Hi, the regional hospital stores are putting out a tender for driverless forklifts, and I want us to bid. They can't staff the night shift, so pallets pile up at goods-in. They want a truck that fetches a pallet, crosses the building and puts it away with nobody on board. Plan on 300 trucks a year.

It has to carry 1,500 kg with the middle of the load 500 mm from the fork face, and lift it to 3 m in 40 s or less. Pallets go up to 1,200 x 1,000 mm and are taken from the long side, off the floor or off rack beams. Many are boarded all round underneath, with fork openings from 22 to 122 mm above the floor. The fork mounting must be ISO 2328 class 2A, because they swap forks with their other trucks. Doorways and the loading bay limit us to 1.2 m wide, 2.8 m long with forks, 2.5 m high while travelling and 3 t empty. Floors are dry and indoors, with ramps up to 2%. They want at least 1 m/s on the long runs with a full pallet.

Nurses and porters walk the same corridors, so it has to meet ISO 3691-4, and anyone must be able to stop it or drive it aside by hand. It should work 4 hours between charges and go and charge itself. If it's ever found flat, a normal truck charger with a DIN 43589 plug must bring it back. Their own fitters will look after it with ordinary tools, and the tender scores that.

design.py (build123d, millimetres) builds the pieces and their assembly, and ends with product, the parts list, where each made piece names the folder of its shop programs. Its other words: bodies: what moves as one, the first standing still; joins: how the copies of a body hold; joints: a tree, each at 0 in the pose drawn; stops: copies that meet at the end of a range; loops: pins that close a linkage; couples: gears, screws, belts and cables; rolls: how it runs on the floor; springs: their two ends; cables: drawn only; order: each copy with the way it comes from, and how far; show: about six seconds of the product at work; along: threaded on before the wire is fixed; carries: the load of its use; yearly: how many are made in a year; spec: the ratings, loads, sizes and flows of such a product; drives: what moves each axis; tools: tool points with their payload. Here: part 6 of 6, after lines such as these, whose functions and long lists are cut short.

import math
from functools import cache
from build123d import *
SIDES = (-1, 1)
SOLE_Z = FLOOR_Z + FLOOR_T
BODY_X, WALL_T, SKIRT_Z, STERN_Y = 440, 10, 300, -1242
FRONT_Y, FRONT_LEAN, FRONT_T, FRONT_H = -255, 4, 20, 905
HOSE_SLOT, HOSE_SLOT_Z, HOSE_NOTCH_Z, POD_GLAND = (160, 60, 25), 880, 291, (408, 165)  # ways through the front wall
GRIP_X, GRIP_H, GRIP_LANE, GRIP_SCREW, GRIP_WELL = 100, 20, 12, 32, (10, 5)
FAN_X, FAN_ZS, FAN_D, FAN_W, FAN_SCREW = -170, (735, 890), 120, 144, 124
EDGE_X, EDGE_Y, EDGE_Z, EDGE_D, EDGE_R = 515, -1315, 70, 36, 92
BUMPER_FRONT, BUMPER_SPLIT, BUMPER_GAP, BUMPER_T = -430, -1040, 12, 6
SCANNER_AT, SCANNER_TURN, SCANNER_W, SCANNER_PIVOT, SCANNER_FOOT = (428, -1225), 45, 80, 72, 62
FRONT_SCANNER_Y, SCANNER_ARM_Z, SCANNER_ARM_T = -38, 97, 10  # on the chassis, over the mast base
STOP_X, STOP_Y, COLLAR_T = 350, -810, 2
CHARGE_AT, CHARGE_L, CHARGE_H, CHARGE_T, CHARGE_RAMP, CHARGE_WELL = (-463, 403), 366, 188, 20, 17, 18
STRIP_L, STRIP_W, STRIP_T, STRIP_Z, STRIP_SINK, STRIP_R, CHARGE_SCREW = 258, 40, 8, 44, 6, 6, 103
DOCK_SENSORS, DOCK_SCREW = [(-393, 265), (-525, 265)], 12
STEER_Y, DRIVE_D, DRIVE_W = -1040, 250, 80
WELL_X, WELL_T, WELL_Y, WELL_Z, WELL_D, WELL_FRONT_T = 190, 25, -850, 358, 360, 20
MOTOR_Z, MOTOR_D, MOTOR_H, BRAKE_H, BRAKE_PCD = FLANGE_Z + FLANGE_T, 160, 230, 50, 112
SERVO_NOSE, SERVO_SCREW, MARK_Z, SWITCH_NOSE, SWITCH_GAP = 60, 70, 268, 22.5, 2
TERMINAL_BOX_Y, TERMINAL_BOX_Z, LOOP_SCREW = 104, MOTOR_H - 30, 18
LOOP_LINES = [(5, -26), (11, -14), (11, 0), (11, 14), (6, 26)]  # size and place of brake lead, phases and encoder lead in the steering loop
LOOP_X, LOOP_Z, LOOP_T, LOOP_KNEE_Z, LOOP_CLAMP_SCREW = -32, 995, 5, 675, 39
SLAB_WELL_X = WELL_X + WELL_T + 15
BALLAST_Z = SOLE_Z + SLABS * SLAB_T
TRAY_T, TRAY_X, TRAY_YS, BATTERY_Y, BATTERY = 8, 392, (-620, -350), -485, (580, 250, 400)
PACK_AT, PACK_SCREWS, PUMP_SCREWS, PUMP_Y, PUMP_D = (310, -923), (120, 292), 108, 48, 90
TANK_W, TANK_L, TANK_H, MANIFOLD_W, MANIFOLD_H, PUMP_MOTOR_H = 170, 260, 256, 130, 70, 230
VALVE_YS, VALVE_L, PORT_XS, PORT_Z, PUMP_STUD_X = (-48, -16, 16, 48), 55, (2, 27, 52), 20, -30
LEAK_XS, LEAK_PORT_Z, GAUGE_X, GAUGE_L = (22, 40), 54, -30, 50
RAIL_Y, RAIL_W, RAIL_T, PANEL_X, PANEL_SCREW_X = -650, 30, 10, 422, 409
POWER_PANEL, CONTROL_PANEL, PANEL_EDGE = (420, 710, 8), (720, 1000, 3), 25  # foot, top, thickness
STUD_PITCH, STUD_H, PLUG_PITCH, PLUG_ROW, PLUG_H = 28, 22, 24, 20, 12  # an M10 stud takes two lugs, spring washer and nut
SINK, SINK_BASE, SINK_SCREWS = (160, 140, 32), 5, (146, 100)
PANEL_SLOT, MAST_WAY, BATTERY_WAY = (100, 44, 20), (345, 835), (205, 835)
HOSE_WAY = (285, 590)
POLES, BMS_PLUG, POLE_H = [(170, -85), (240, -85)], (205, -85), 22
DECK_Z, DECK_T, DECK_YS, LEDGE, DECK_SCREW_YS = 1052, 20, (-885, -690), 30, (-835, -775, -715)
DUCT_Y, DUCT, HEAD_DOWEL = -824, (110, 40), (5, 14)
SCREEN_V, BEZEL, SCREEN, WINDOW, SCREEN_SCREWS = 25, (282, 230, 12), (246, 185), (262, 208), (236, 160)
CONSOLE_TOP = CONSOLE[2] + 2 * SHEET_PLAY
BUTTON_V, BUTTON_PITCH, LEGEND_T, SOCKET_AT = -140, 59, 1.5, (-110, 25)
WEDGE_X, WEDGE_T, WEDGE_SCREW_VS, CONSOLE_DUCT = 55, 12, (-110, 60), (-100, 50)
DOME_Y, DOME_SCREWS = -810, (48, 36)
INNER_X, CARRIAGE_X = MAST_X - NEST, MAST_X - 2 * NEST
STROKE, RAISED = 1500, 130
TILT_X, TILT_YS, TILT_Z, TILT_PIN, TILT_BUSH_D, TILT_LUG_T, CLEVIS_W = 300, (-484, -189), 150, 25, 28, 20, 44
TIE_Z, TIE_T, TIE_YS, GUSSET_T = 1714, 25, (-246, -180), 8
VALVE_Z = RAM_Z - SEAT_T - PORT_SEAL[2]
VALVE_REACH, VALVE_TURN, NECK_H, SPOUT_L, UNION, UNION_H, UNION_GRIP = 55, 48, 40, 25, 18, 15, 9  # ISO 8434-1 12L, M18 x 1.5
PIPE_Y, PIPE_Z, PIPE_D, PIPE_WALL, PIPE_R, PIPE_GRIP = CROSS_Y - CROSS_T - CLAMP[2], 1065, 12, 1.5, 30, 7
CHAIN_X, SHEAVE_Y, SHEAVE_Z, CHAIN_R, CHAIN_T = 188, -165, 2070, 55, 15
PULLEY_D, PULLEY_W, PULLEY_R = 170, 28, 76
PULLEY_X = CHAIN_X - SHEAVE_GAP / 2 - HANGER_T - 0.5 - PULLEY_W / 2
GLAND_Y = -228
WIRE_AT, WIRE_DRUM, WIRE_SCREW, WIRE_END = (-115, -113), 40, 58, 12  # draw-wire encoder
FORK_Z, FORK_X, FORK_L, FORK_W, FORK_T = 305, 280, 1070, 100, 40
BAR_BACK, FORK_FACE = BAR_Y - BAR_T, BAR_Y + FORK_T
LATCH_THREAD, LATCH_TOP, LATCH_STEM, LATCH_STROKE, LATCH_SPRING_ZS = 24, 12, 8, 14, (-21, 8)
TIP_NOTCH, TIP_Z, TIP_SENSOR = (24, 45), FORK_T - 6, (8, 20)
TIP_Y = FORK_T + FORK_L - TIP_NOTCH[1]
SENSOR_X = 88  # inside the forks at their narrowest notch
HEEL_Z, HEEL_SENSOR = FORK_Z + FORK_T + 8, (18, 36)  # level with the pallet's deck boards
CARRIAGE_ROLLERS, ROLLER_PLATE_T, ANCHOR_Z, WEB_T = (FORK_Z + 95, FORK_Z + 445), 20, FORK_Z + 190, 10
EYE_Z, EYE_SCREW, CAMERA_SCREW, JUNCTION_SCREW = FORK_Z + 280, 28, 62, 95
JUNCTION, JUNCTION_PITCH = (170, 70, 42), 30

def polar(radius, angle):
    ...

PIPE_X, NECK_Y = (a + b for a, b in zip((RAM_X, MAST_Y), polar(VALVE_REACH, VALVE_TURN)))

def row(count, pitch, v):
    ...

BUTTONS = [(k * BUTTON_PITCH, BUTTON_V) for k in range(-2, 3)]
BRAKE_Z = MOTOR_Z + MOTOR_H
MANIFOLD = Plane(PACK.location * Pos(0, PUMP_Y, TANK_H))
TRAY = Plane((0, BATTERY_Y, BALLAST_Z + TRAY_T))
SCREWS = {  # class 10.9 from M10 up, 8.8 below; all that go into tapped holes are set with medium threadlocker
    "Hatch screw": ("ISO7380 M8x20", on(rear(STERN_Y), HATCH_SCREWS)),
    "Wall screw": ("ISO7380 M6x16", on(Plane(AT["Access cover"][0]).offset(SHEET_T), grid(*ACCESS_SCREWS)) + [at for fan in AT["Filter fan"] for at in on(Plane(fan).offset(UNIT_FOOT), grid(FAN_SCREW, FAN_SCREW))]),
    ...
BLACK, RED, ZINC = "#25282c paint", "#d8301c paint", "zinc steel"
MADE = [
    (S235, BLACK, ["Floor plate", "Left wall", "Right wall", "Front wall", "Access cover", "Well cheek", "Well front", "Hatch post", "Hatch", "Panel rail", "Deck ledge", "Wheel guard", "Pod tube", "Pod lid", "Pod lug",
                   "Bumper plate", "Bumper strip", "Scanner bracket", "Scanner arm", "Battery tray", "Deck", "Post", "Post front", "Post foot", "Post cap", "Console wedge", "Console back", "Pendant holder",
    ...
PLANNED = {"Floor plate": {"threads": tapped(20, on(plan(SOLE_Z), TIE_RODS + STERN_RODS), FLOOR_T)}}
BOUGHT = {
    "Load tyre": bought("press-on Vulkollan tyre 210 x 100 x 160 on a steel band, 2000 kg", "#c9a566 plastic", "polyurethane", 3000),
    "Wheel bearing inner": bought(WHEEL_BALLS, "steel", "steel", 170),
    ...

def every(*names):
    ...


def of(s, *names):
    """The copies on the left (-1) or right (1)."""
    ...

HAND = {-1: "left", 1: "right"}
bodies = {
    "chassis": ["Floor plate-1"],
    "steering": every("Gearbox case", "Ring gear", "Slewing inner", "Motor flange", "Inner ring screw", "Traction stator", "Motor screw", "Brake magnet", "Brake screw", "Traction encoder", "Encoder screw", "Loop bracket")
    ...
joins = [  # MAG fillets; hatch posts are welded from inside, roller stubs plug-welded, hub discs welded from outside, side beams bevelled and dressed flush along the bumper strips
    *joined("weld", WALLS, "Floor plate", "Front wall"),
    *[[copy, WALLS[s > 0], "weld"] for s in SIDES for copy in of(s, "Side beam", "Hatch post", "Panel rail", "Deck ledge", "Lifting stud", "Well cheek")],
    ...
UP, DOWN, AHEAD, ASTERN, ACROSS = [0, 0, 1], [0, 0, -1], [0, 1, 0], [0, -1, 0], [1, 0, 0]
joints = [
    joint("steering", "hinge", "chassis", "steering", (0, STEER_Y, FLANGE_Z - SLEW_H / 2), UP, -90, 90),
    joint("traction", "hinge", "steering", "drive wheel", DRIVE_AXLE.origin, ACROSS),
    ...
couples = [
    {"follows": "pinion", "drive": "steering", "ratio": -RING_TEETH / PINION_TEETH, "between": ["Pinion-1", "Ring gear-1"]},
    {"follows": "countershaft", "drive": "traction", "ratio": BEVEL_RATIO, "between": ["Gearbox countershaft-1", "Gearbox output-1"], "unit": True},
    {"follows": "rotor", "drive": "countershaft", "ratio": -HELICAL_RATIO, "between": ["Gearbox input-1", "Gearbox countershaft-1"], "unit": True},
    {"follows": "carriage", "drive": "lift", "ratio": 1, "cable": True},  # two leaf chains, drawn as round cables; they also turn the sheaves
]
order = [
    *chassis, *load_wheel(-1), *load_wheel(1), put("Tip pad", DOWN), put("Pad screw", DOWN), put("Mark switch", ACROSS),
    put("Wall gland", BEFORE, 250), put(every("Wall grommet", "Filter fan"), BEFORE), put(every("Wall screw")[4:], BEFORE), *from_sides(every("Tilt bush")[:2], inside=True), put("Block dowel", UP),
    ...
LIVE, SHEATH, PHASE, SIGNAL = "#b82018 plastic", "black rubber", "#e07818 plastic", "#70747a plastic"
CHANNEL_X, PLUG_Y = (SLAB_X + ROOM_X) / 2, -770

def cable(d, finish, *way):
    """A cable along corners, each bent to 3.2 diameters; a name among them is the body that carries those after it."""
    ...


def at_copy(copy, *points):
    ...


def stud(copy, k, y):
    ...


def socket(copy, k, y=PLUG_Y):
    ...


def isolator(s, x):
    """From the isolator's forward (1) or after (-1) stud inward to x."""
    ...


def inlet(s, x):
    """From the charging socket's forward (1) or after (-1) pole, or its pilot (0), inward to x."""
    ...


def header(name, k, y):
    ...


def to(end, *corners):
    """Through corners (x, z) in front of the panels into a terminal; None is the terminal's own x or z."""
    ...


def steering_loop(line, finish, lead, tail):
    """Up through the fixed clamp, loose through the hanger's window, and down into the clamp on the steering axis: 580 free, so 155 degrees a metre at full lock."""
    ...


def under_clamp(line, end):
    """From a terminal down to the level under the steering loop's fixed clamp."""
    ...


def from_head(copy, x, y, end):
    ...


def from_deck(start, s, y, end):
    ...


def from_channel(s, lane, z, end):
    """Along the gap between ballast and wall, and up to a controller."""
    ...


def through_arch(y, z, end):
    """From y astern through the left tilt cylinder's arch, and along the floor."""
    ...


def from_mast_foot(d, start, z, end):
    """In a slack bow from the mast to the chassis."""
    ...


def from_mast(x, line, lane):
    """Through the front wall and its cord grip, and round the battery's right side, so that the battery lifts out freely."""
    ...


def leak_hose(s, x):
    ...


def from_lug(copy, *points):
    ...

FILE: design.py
def port(k):
    """Out of the manifold and down to the power panel's open corner."""
    mouth, = at_copy("Valve manifold-1", (PORT_XS[k], MANIFOLD_W / 2 + 18, PORT_Z))
    return [mouth, mouth + (0, 50, 0), (mouth.X, mouth.Y + 50, HOSE_Z)]


def tip_lead(s):
    fork, = of(s, "Fork")
    x, z = s * (CARRIAGE_X - 34), FORK_Z + FORK_T / 2
    return cable(3, SHEATH, "carriage", at_copy(fork, (0, TIP_Y - TIP_SENSOR[1], TIP_Z), (0, 0, FORK_T / 2)), (s * FORK_X, BOX_Y, z), (x, BOX_Y, z), (x, BOX_Y, EYE_Z - JUNCTION_PITCH), (s * BOX_X, BOX_Y, EYE_Z - JUNCTION_PITCH))


def over(x, r):
    """Half round a sheave or the pulley."""
    return [["inner mast", [x, SHEAVE_Y - u, SHEAVE_Z + v], [0, v / r, u / r]] for u, v in (polar(r, angle) for angle in range(0, 181, 45))]


TRACTION, PUMP, STEERING, MAIN, CHARGER = "Inverter-1", "Inverter-2", "Steering drive-1", "Contactor-1", "Contactor-2"
SAFETY, VEHICLE, COMPUTER, SWITCH, CONVERTER = "Safety controller-1", "Vehicle controller-1", "Computer-1", "Ethernet switch-1", "Converter-1"
PLUS, MINUS, RELAY, COUPLER = "Plus bar-1", "Minus bar-1", "Brake relay-1", "Hybrid coupler-1"
POLE_Z, HOSE_Z, PUMP_TOP = TRAY.origin.Z + BATTERY[2] + POLE_H, HOSE_WAY[1] - 45, MANIFOLD.origin.Z + MANIFOLD_H + PUMP_MOTOR_H + 8
EDGE_LEAD_Y, BOX_X, BOX_Y = BUMPER_SPLIT - BUMPER_GAP / 2, JUNCTION[1] / 2 + PLUG_H, BAR_BACK - WEB_T - JUNCTION[2] / 2
ARM_LEAD_Y, ARM_LEAD_Z = FRONT_Y + 3, SCANNER_ARM_Z + SCANNER_ARM_T + 4
carriage_end = cable(10, SHEATH, "carriage", (PULLEY_X, SHEAVE_Y + PULLEY_R, EYE_Z + 80), [(x, y, EYE_Z + JUNCTION_PITCH) for x, y in ((PULLEY_X, SHEAVE_Y + PULLEY_R), (90, BOX_Y), (BOX_X, BOX_Y))])
chassis_end = cable(10, SHEATH, "mast", (PULLEY_X, GLAND_Y, TIE_Z + 60), (PULLEY_X, GLAND_Y, PIPE_Z - 20), (50, GLAND_Y, HOSE_SLOT_Z + 70), *from_mast(50, 3, 377), to(socket(COUPLER, 2, -735), (377, MAST_WAY[1])))

# Rails
#   24 V power, 325 A fuse: battery, fuse, 400 A isolator, 400 A main contactor and plus bar (70 mm2), then both inverters (50 mm2) and, through its own 63 A fuse, the steering drive (10 mm2).
#     Every return has its own stud on the minus bar. The drives' and the bars' studs carry one lug each, and no other stud more than two, back to back.
#     Driving while lifting draws 290 A; the vehicle controller shares out the drives' peaks so that their sum stays under 400 A.
#   24 V charging, 200 A: strips, charging contactor, 250 A fuse (50 mm2), battery side of the main contactor (70 mm2). The charging socket joins between that contactor and
#     the fuse, and needs no control voltage; its pilot contact tells the vehicle controller not to drive off.
#   24 V logic, 12.5 A: a 30 A fuse and the converter, ahead of the main contactor; it feeds computer, Ethernet switch, IO board, hybrid coupler and the bus cable (24 V, CAN, two
#     safe-torque-off lines, encoder channels). From the same fuse, Inverter-1 precharges the drives' capacitors before the main contactor closes.
# Drives
#   Traction motor, 300 A peak: Inverter-1, three 35 mm2 phases through the steering loop, whose five cables are rated for 180 degrees of twist a metre.
#   Its brake, 1.3 A: that inverter's coil output, in series with both contacts of the brake relay, which the safety controller holds in and reads back.
#   Steering motor, 55 A peak: steering drive. Pump motor, 220 A peak: Inverter-2, three 35 mm2 phases.
#   Traction and steering encoders: both channels to the safety controller, and on to their drives in the bus cable.
#   Heat sinks' blowers: a coil output of each inverter. Filter fans: vehicle controller. Horn, lamps, sounder: IO board.
#   Lift, lowering and tilt valves, 0.8 A each, and charging contactor: the IO board switches their minus and reads it back; their plus comes through
#     contacts of the safety controller, by the board's safe header.
# Inputs
#   Stop buttons, stern and front scanners, switch edges, console buttons and pendant: safety controller. A trip opens the main contactor, the
#     safe-torque-off lines, the brake relay and the valves' plus, so that the brake falls in and the valves shut.
#   Mark switch, height switch, inclinometer and lift pressure sensor: safety controller. It stops the lift over 1,600 kg, and allows 1.3 m/s only stern first with the forks low.
#   Obstacle sensors (they watch under a raised load, and are muted behind a low one), dock sensors, gyro, battery and draw-wire encoder: vehicle controller.
#   Load sensors, pallet switches and fork tip sensors: the six inputs of the carriage's junction box, an I/O node that also feeds and switches through the pallet camera.
#     Its hybrid cable (Ethernet, and 2 x 1.5 mm2 for 17 W) ends in the hybrid coupler, which has a lead from the converter and one to the Ethernet switch.
#   Lidar and radio: Ethernet switch. Screen and marker camera: computer.
# Cables end in lugs or keyed plugs and, but for the steering loop, are tied down every 200 mm, hoses end in swaged fittings; most of these are left undrawn
cables = [
    # Battery plus, to the plus bar and the drives
    cable(15, LIVE, (POLES[1][0], BATTERY_Y + POLES[1][1] - 11, POLE_Z), to(stud("Fuse holder-1", 0, -760), (POLES[1][0], POLE_Z))),
    cable(15, LIVE, isolator(1, 320), at_copy("Fuse holder-1", *[(STUD_PITCH / 2 + u, 11, 45) for u in (55, 5)])),
    cable(15, LIVE, isolator(-1, 275), at_copy(MAIN, *[(STUD_PITCH / 2 + u, 15, 80) for u in (71, 5)])),
    cable(15, LIVE, stud(MAIN, 0, -800), to(stud(PLUS, 3, -800))),
    cable(13, LIVE, stud(PLUS, 2, -812), to(stud(PUMP, 0, -812))),
    cable(13, LIVE, stud(PLUS, 1, -796), to(stud(TRACTION, 0, -796))),
    cable(7, LIVE, stud(PLUS, 0, -756), to(stud("Steering fuse-1", 1, -756))),
    cable(7, LIVE, stud("Steering fuse-1", 0, -745), to(stud(STEERING, 1, -745), (None, 600))),
    # Battery minus, to the minus bar and the drives
    cable(15, SHEATH, (POLES[0][0], BATTERY_Y + POLES[0][1] - 11, POLE_Z), to(stud(MINUS, 5, -812), (POLES[0][0], POLE_Z))),
    cable(13, SHEATH, stud(MINUS, 4, -780), to(stud(PUMP, 1, -780))),
    cable(13, SHEATH, stud(MINUS, 3, -780), to(stud(TRACTION, 1, -780))),
    cable(7, SHEATH, stud(MINUS, 1, -780), to(stud(STEERING, 0, -780))),
    # Charging, by the strips or the socket
    cable(13, LIVE, from_lug("Cable lug-2", (80, 0), (145, 50), (220, 50)), to(stud(CHARGER, 0, -794), (5 - CHANNEL_X, None))),
    cable(13, LIVE, stud(CHARGER, 1, -794), to(stud("Charging fuse-1", 0, -794))),
    cable(15, LIVE, stud("Charging fuse-1", 1, -816), to(stud(MAIN, 1, -816), (-100, 425), (130, 425))),
    cable(13, SHEATH, from_lug("Cable lug-1"), to(stud(MINUS, 0, -835), (5 - CHANNEL_X, CHARGE_AT[1] - STRIP_Z), (5 - CHANNEL_X, None))),
    cable(13, LIVE, inlet(1, 320), to(stud("Charging fuse-1", 0, -757), (250, BALLAST_Z + 12), (-165, BALLAST_Z + 12))),
    cable(13, SHEATH, inlet(-1, 320), to(stud(MINUS, 6, -776), (250, None))),
    cable(4, SIGNAL, inlet(0, 295), to(socket(VEHICLE, 3, -778), (295, 700))),
    # Motors, brake and encoders
    *[steering_loop(1 + k, PHASE, stud(TRACTION, 2 + k, -780), [(x, STEER_Y + y, z) for z in (LOOP_KNEE_Z - 5, BRAKE_Z - 8 + STUD_H)]) for k, (x, y) in enumerate(row(3, STUD_PITCH, TERMINAL_BOX_Y - GRIP_LANE))],
    cable(5, SIGNAL, socket(TRACTION, 2, -754), to(socket(RELAY, 1, -754), (-150, 625))),
    cable(5, SIGNAL, socket(SAFETY, 9, -795), to(socket(RELAY, 0, -795), (-50, 870))),
    steering_loop(0, SIGNAL, under_clamp(0, socket(RELAY, 2, -798)), at_copy("Brake magnet-1", *[(LOOP_LINES[0][1], -45, BRAKE_H + z) for z in (50, 0)])),
    steering_loop(4, SIGNAL, under_clamp(4, socket(SAFETY, 10, -790)), at_copy("Traction encoder-1", (0, -70, 75), (0, -70, 20), (0, -43, 20))),
    *[cable(11, PHASE, lead, [(SLAB_WELL_X, y, z) for y, z in ((lead[1].Y, 735), (end.Y, PUMP_TOP - 90), (end.Y, PUMP_TOP))], end)
      for lead, end in zip([stud(PUMP, 2 + k, 14 * k - 800) for k in range(3)], at_copy("Pump motor-1", *[(PUMP_STUD_X - 5, y, PUMP_MOTOR_H + 8) for y, _ in row(3, STUD_PITCH, 0)]))],
    *[cable(d, finish, at_copy("Steering motor-1", (48, 0, z), (85, 0, z), (115, 45, z)), to(end)) for d, finish, z, end in ((10, PHASE, 190, socket(STEERING, 0, -818)), (6, SIGNAL, 225, socket(SAFETY, 1, -818)))],
    cable(3, SIGNAL, at_copy("Mark switch-1", (0, 0, -WELL_T), (0, 0, -WELL_T - 11), (0, 170, -WELL_T - 11)), to(socket(SAFETY, 0), (-WELL_X - WELL_T - 11, MARK_Z + 170), (-140, MARK_Z + 170))),
    # Logic supply, bus, coils and fans
    cable(5, LIVE, stud("Charging fuse-1", 1, -733), to(stud("Logic fuse-1", 0, -733))),
    cable(5, LIVE, stud("Logic fuse-1", 1, -746), to(stud(CONVERTER, 0, -746), (-165, 520))),
    cable(5, LIVE, stud("Logic fuse-1", 1, -745), to(socket(TRACTION, 4, -745), (None, 555))),
    cable(5, SHEATH, stud(MINUS, 2, -755), to(stud(CONVERTER, 1, -755), (20, 690))),
    cable(6, SIGNAL, socket(CONVERTER, 0, -748), to(socket(COMPUTER, 0, -748))),
    cable(6, SIGNAL, socket(CONVERTER, 4, -732), to(header("supply", 0, -732), (-112, 700), (None, 700))),
    cable(6, SIGNAL, socket(CONVERTER, 3, -738), to(socket(VEHICLE, 2, -738))),
    cable(5, SIGNAL, socket(CONVERTER, 2, -732), to(socket(SWITCH, 0, -732), (125, 862), (None, 862))),
    cable(5, SIGNAL, socket(CONVERTER, 1, -727), to(socket(COUPLER, 0, -727), (-184, 693), (None, 693))),
    cable(6, SIGNAL, socket(COUPLER, 1, -790), to(socket(SWITCH, 2, -790))),
    cable(5, SIGNAL, header("bus", 0.5, -728), to(socket(VEHICLE, 1, -728))),
    cable(6, SIGNAL, socket(VEHICLE, 0), to(socket(SAFETY, 5))),
    cable(6, SIGNAL, socket(SAFETY, 2), to(socket(TRACTION, 3))),
    cable(6, SIGNAL, socket(TRACTION, 5, -748), to(socket(PUMP, 1, -748))),
    cable(6, SIGNAL, socket(TRACTION, 1, -758), to(socket(STEERING, 2, -758))),
    cable(6, SIGNAL, socket(VEHICLE, 14, -732), to(socket(SWITCH, 3, -732))),
    cable(6, SIGNAL, socket(COMPUTER, 3, -752), to(socket(SWITCH, 8, -752), (-219, 990), (None, 990))),
    cable(4, SIGNAL, socket(SAFETY, 4, -760), to(socket(MAIN, 0, -760), (44, 560), (35, 440), (150, 440))),
    cable(6, SIGNAL, socket(SAFETY, 3), to(header("safe", 0.5, PLUG_Y))),
    cable(4, SIGNAL, header("coils", 0, -765), to(socket(CHARGER, 0, -765), (-150, 705), (-150, None))),
    *[cable(4, SIGNAL, at_copy("Valve manifold-1", (-MANIFOLD_W / 2 - VALVE_L, y, MANIFOLD_H / 2), (-205, y, MANIFOLD_H / 2)), to(header("coils", 2 + k, MANIFOLD.origin.Y + y))) for k, y in enumerate(VALVE_YS)],
    cable(4, SIGNAL, at_copy("Valve manifold-1", *[(x, -MANIFOLD_W / 2 - GAUGE_L - aft, MANIFOLD_H / 2 + up) for x, aft, up in ((GAUGE_X, 0, 0), (GAUGE_X, 16, 0), (-170, 16, 0), (-170, 16, 220))]), to(socket(SAFETY, 11, -800))),
    cable(5, SIGNAL, (BMS_PLUG[0], BATTERY_Y + BMS_PLUG[1] - 8, POLE_Z), to(socket(VEHICLE, 4, -740), (BMS_PLUG[0], POLE_Z))),
    *[cable(3, SIGNAL, at_copy(cooler, *[(-60, v, SINK[2] / 2) for v in (SINK[1] / 2 + SINK[2], 203)]), to(socket(inverter, 0, -740), (None, POWER_PANEL[0] - 8))) for cooler, inverter in zip(every("Heat sink"), every("Inverter"))],
    *[cable(3, SIGNAL, at_copy(fan, (0, 0, -28), (0, 0, -40), (-385 - FAN_X, 0, -40)), (-385, BATTERY_Y, 1008), to(socket(VEHICLE, k, -745), (-385, 1008), (None, 1008))) for fan, k in zip(every("Filter fan"), (12, 8))],
    # Deck and top cover
    *[from_deck(at_copy(copy, (0, 0, -28)), s, STOP_Y - 4, socket(SAFETY, 15 + s)) for s, copy in zip(SIDES, every("Stop button"))],
    from_deck(at_copy("Gyro-1", (0, -22, 14), (0, -45, 14), (-30, -60, 40)), -1, STOP_Y - 12, socket(VEHICLE, 10, -762)),
    from_deck(at_copy("Horn-1", (0, -28, 24), (0, -45, 24), (30, -60, 40)), 1, STOP_Y - 12, header("coils", 1, -795)),
    cable(6, SIGNAL, at_copy("Radio-1", (14, -30, 14), (14, -52, 14), (14, -52, -65)), to(socket(SWITCH, 7), (None, DECK_Z - 65))),
    # Stern scanners, switch edges, pods and dock sensors
    *[cable(6, SIGNAL, at_copy(copy, (0, SCANNER_W / 2, SCANNER_PIVOT), (0, 85, SCANNER_PIVOT), (0, 85, 150)), (s * (CHANNEL_X + 13), STEER_Y - 45, 236), *from_channel(s, 13, 236, socket(SAFETY, k, y)))
      for s, copy, k, y in ((-1, "Scanner-1", 6, -778), (1, "Scanner-3", 27, -790))],
    *[cable(3, SHEATH, (s * (EDGE_X + 5), EDGE_LEAD_Y + way * BUMPER_GAP / 2, SOLE_Z + 2), (s * (EDGE_X - 5), EDGE_LEAD_Y + 2 * way, SOLE_Z + 2), (s * (CHANNEL_X + 5 + 2 * way), EDGE_LEAD_Y + 2 * way, SOLE_Z + 2),
            *from_channel(s, 5 + 2 * way, SOLE_Z + 2, socket(SAFETY, k, y))) for s, way, k, y in ((-1, -1, 12, -784), (-1, 1, 13, -788), (1, 1, 17, -792))],
    *[cable(5, SHEATH, at_copy(copy, (0, 0, -28), (0, 0, -105)), at_copy(gland, (0, 0, 60), (0, 0, -45)), (s * (CHANNEL_X + 10), TRAY_YS[1], HOSE_NOTCH_Z - 40),
            *from_channel(s, 10, HOSE_NOTCH_Z - 40, socket(VEHICLE, 12 + s, -800))) for s, copy, gland in zip(SIDES, every("Obstacle sensor"), every("Wall gland"))],
    *[cable(4, SIGNAL, at_copy(copy, (0, 14, 0), (0, 14, CHANNEL_X + lane - BODY_X)), *from_channel(-1, lane, DOCK_SENSORS[0][1] + 14, socket(VEHICLE, k, -738))) for copy, lane, k in zip(every("Dock sensor"), (8, 13), (6, 7))],
    # Console and pendant
    cable(7, SIGNAL, at_copy("Console back-1", (0, SCREEN_V - WINDOW[1] / 2 + 0.5, 40), (0, CONSOLE_DUCT[0] - 2, 40), (0, CONSOLE_DUCT[0] - 2, -58)), to(socket(COMPUTER, 1, DUCT_Y - 7), (0, 925), (None, 925))),
    cable(6, SIGNAL, at_copy("Pendant socket-1", (0, 0, -28)), at_copy("Console back-1", (-14, CONSOLE_DUCT[0], 22), (-14, CONSOLE_DUCT[0], -58)), to(socket(SAFETY, 18, DUCT_Y - 7), (-14, 1010))),
    *[cable(3, SIGNAL, at_copy("Console back-1", (u, v, CONSOLE_TOP + LEGEND_T - 28), (u, v, 12), (u / 16, v + 28, 12), (u / 16, v + 28, -50)), to(socket(SAFETY, k, DUCT_Y - 15), (u / 16, 1010))) for k, (u, v) in enumerate(BUTTONS, 19)],
    cable(11, SHEATH, at_copy("Pendant-1", (0, -137, 0)), (-160, -800, 1290), (-215, -760, 1172), (-320, -670, 1162), (-365, -745, 1185), at_copy("Pendant socket-1", (0, 0, 100), (0, 0, 44))),
    # Head
    *[from_head(copy, x, y, header("lamps", k, y)) for k, (copy, x, y) in enumerate((("Line projector-1", -42, -821), ("Green lamp-1", -36, -812), ("White lamp-1", -30, -838), ("Spot lamp-1", 22, -838),
                                                                                   ("Sounder-1", 30, -838), ("Green lamp-2", 36, -812), ("Line projector-2", 42, -821)))],
    from_head("Rear camera-1", -23, -838, socket(COMPUTER, 2, -838)),

    cable(6, SIGNAL, at_copy("Navigation lidar-1", (0, 0, 0)), (0, DOME_Y, 984), to(socket(SWITCH, 6), (45, 984), (None, 984))),
    # Mast and carriage
    cable(5, SHEATH, "mast", at_copy("Inclinometer-1", (0, -20, 10)), *from_mast(0, 2, 363), to(socket(SAFETY, 15, -785), (363, MAST_WAY[1]), (60, 975), (None, 975))),
    from_mast_foot(5, at_copy("Wire encoder-1", (-29, 55, 45), (-54, 55, 45), (-54, 55, 125), (-54, 115, 125)), SOLE_Z + 23, socket(VEHICLE, 5, -755)),
    cable(6, SHEATH, at_copy("Scanner-2", (0, SCANNER_W / 2, SCANNER_PIVOT), (0, 75, SCANNER_PIVOT), (0, 75, 4)), (0, ARM_LEAD_Y, ARM_LEAD_Z), *through_arch(ARM_LEAD_Y, ARM_LEAD_Z, socket(SAFETY, 7, -765))),
    from_mast_foot(3, at_copy("Height switch-1", (0, 0, -WELL_T), (0, 0, -WELL_T - 12), (80, 150, -WELL_T - 12)), SOLE_Z + 14, socket(SAFETY, 8, -772)),
    {**carriage_end, "through": [[body, p, [-v for v in run]] for body, p, run in chassis_end["through"][::-1]] + over(PULLEY_X, PULLEY_R) + carriage_end["through"]},
    cable(6, SHEATH, "carriage", (0, BAR_BACK - WEB_T, EYE_Z), (0, BAR_BACK, EYE_Z)),
    *[cable(4, SHEATH, "carriage", (s * BOX_X, BOX_Y, EYE_Z), (s * SENSOR_X, BOX_Y, EYE_Z), (s * SENSOR_X, BAR_BACK, EYE_Z)) for s in SIDES],
    *[cable(4, SHEATH, "carriage", at_copy(copy, (0, 0, HEEL_SENSOR[1]), (0, 0, HEEL_SENSOR[1] + 18)), [(s * x, BOX_Y, EYE_Z - 2 * JUNCTION_PITCH) for x in (SENSOR_X, BOX_X)]) for s, copy in zip(SIDES, every("Pallet switch"))],
    *map(tip_lead, SIDES),
    # Hoses: to the lift cylinders, to the right tilt cylinder, and on to the left one
    cable(15, SHEATH, port(2), (PACK_AT[0] + PORT_XS[2], RAIL_Y + 40, HOSE_Z), (CHANNEL_X - 4, BATTERY_Y - 20, HOSE_Z), (CHANNEL_X - 4, BATTERY_Y - 50, BALLAST_Z + 20), "mast", (CHANNEL_X - 4, BATTERY_Y + 30, HOSE_NOTCH_Z),
          (CHANNEL_X - 4, TILT_YS[1], HOSE_NOTCH_Z), at_copy("Hose nut-1", (0, 0, UNION_H - UNION_GRIP))),
    *[cable(11, SHEATH, port(k), [(PACK_AT[0] + PORT_XS[k], TRAY_YS[1] + 12, z) for z in (HOSE_Z, BALLAST_Z - 40)], at_copy("Tilt barrel-2", (u, 100, 130), (u, 100, 58))) for k, u in enumerate((-10, 10))],
    *[cable(11, SHEATH, at_copy("Tilt barrel-2", (-20, y, 42), (-60, y, 42), (-125, y, 100)), at_copy("Tilt barrel-1", (125, y, 100), (60, y, 42), (20, y, 42))) for y in (75, 105)],
    # Leak-off hoses from the tops of the lift cylinders
    leak_hose(-1, -50),
    leak_hose(1, 22),
    # Leaf chains BL534, 49 kN each, and the encoder's wire
    *[{"d": CHAIN_T, "finish": "blackened steel", "through": [["mast", [s * CHAIN_X, SHEAVE_Y - CHAIN_R, TIE_Z + TIE_T + 70], UP], *over(s * CHAIN_X, CHAIN_R),
                                                              ["carriage", [s * CHAIN_X, SHEAVE_Y + CHAIN_R, ANCHOR_Z + TIE_T + 70], DOWN]]} for s in SIDES],
    cable(1, "steel", "mast", (*WIRE_AT, SOLE_Z + 104), "carriage", (*WIRE_AT, ANCHOR_Z - WIRE_END)),
]

product = {
    "name": "Driverless counterbalanced pallet stacker 1.5 t",
    "yearly": 300,
    "pieces": {
        **{name: {"folder": name.lower().replace(" ", "_"), "material": material, "finish": finish, **PLANNED.get(name, {})} for material, finish, names in MADE for name in names},
        **{name: {"bought": standard, "finish": ZINC} for name, (standard, _) in SCREWS.items()},
        **BOUGHT,
    },
    "bodies": bodies,
    "joins": joins,
    "joints": joints,
    "loops": [{"between": [f"{HAND[s]} tilt rod", "mast"], "at": [s * TILT_X, TILT_YS[1], TILT_Z], "axis": ACROSS} for s in SIDES],
    "couples": couples,
    "stops": [{"joint": "lift", "at": end, "between": ["Lift rod-1", "Lift barrel-1"]} for end in (-RAISED, STROKE - RAISED)]
    + [{"joint": f"{HAND[s]} latch", "at": end, "between": of(s, "Fork latch", "Latch body")} for s in SIDES for end in (0, LATCH_STROKE)],
    "springs": [{"copy": copy, "from": [f"{HAND[s]} latch", list(foot)], "to": ["carriage", list(top)]}
                for s, copy in zip(SIDES, every("Latch spring")) for foot, top in [at_copy(*of(s, "Latch body"), *[(0, 0, z) for z in LATCH_SPRING_ZS])]],
    "rolls": {"along": AHEAD, "wheels": [["left wheel", "Load tyre-1"], ["right wheel", "Load tyre-2"], ["traction", "Drive wheel-1"]], "driven_by": "traction"},
    "drives": [
        {"joint": "traction", "by": ["Traction stator-1", "Traction rotor-1"], "rated": 215, "peak": 500, "speed": 600, "brake": True},  # 8.5 N m x 28 x 0.9; 1.3 m/s
        {"joint": "steering", "by": ["Steering motor-1", "Steering shaft-1"], "rated": 235, "peak": 600, "speed": 60},  # 1.27 N m x 40 x 96 / 18 x 0.87
        {"joint": "tilt", "by": ["Tilt barrel-1", "Tilt rod-1"], "rated": 18000, "peak": 18500, "speed": 2, "brake": True},  # both cylinders at 160 bar, 775 under the trunnions; the brake is their load-holding valves
        {"joint": "lift", "by": ["Lift barrel-1", "Lift rod-1"], "rated": 48000, "peak": 49500, "speed": 50, "brake": True},  # both cylinders at 160 bar, less their seals' drag; the brake is the check and lowering valves
    ],
    "tools": [{"on": "Upper bar-1", "at": [0, FORK_FACE + 500, FORK_Z + FORK_T], "payload_kg": 1500}],
    "carries": [{"on": every("Fork"), "newtons": 14700}],
    "cables": cables,
    "order": order,
    "show": [
        {"move": {"lift": -110}, "seconds": 0.6},
        {"move": {"lift": 0, "tilt": 3}, "seconds": 0.8},
        {"move": {"steering": 60}, "seconds": 0.6},
        {"move": {"steering": 0}, "seconds": 0.6},
        {"move": {"traction": -360}, "seconds": 1.4},
        {"move": {"lift": 1320, "tilt": 0}, "seconds": 2},
        {"move": {"traction": -540}, "seconds": 0.8},
    ],
    "spec": {
        "grams": 2400000,
        "size": [2550, 1080, 2220],
        "volts": 24,
        "flows": [{"of": "oil", "bar": 165, "in": [PIPE_X, NECK_Y - SPOUT_L - 4, HOSE_NOTCH_Z], "out": [-PIPE_X, NECK_Y, VALVE_Z + NECK_H], "bore": 8}],  # hose port and lift pipe, at relief pressure
        "work": [{"drive": "lift", "by": "fluid", "out": "carriage", "travel": STROKE, "newtons": 35400, "rated": 48000}],  # load and carriage twice, through the chains, and the inner mast once
    },
}
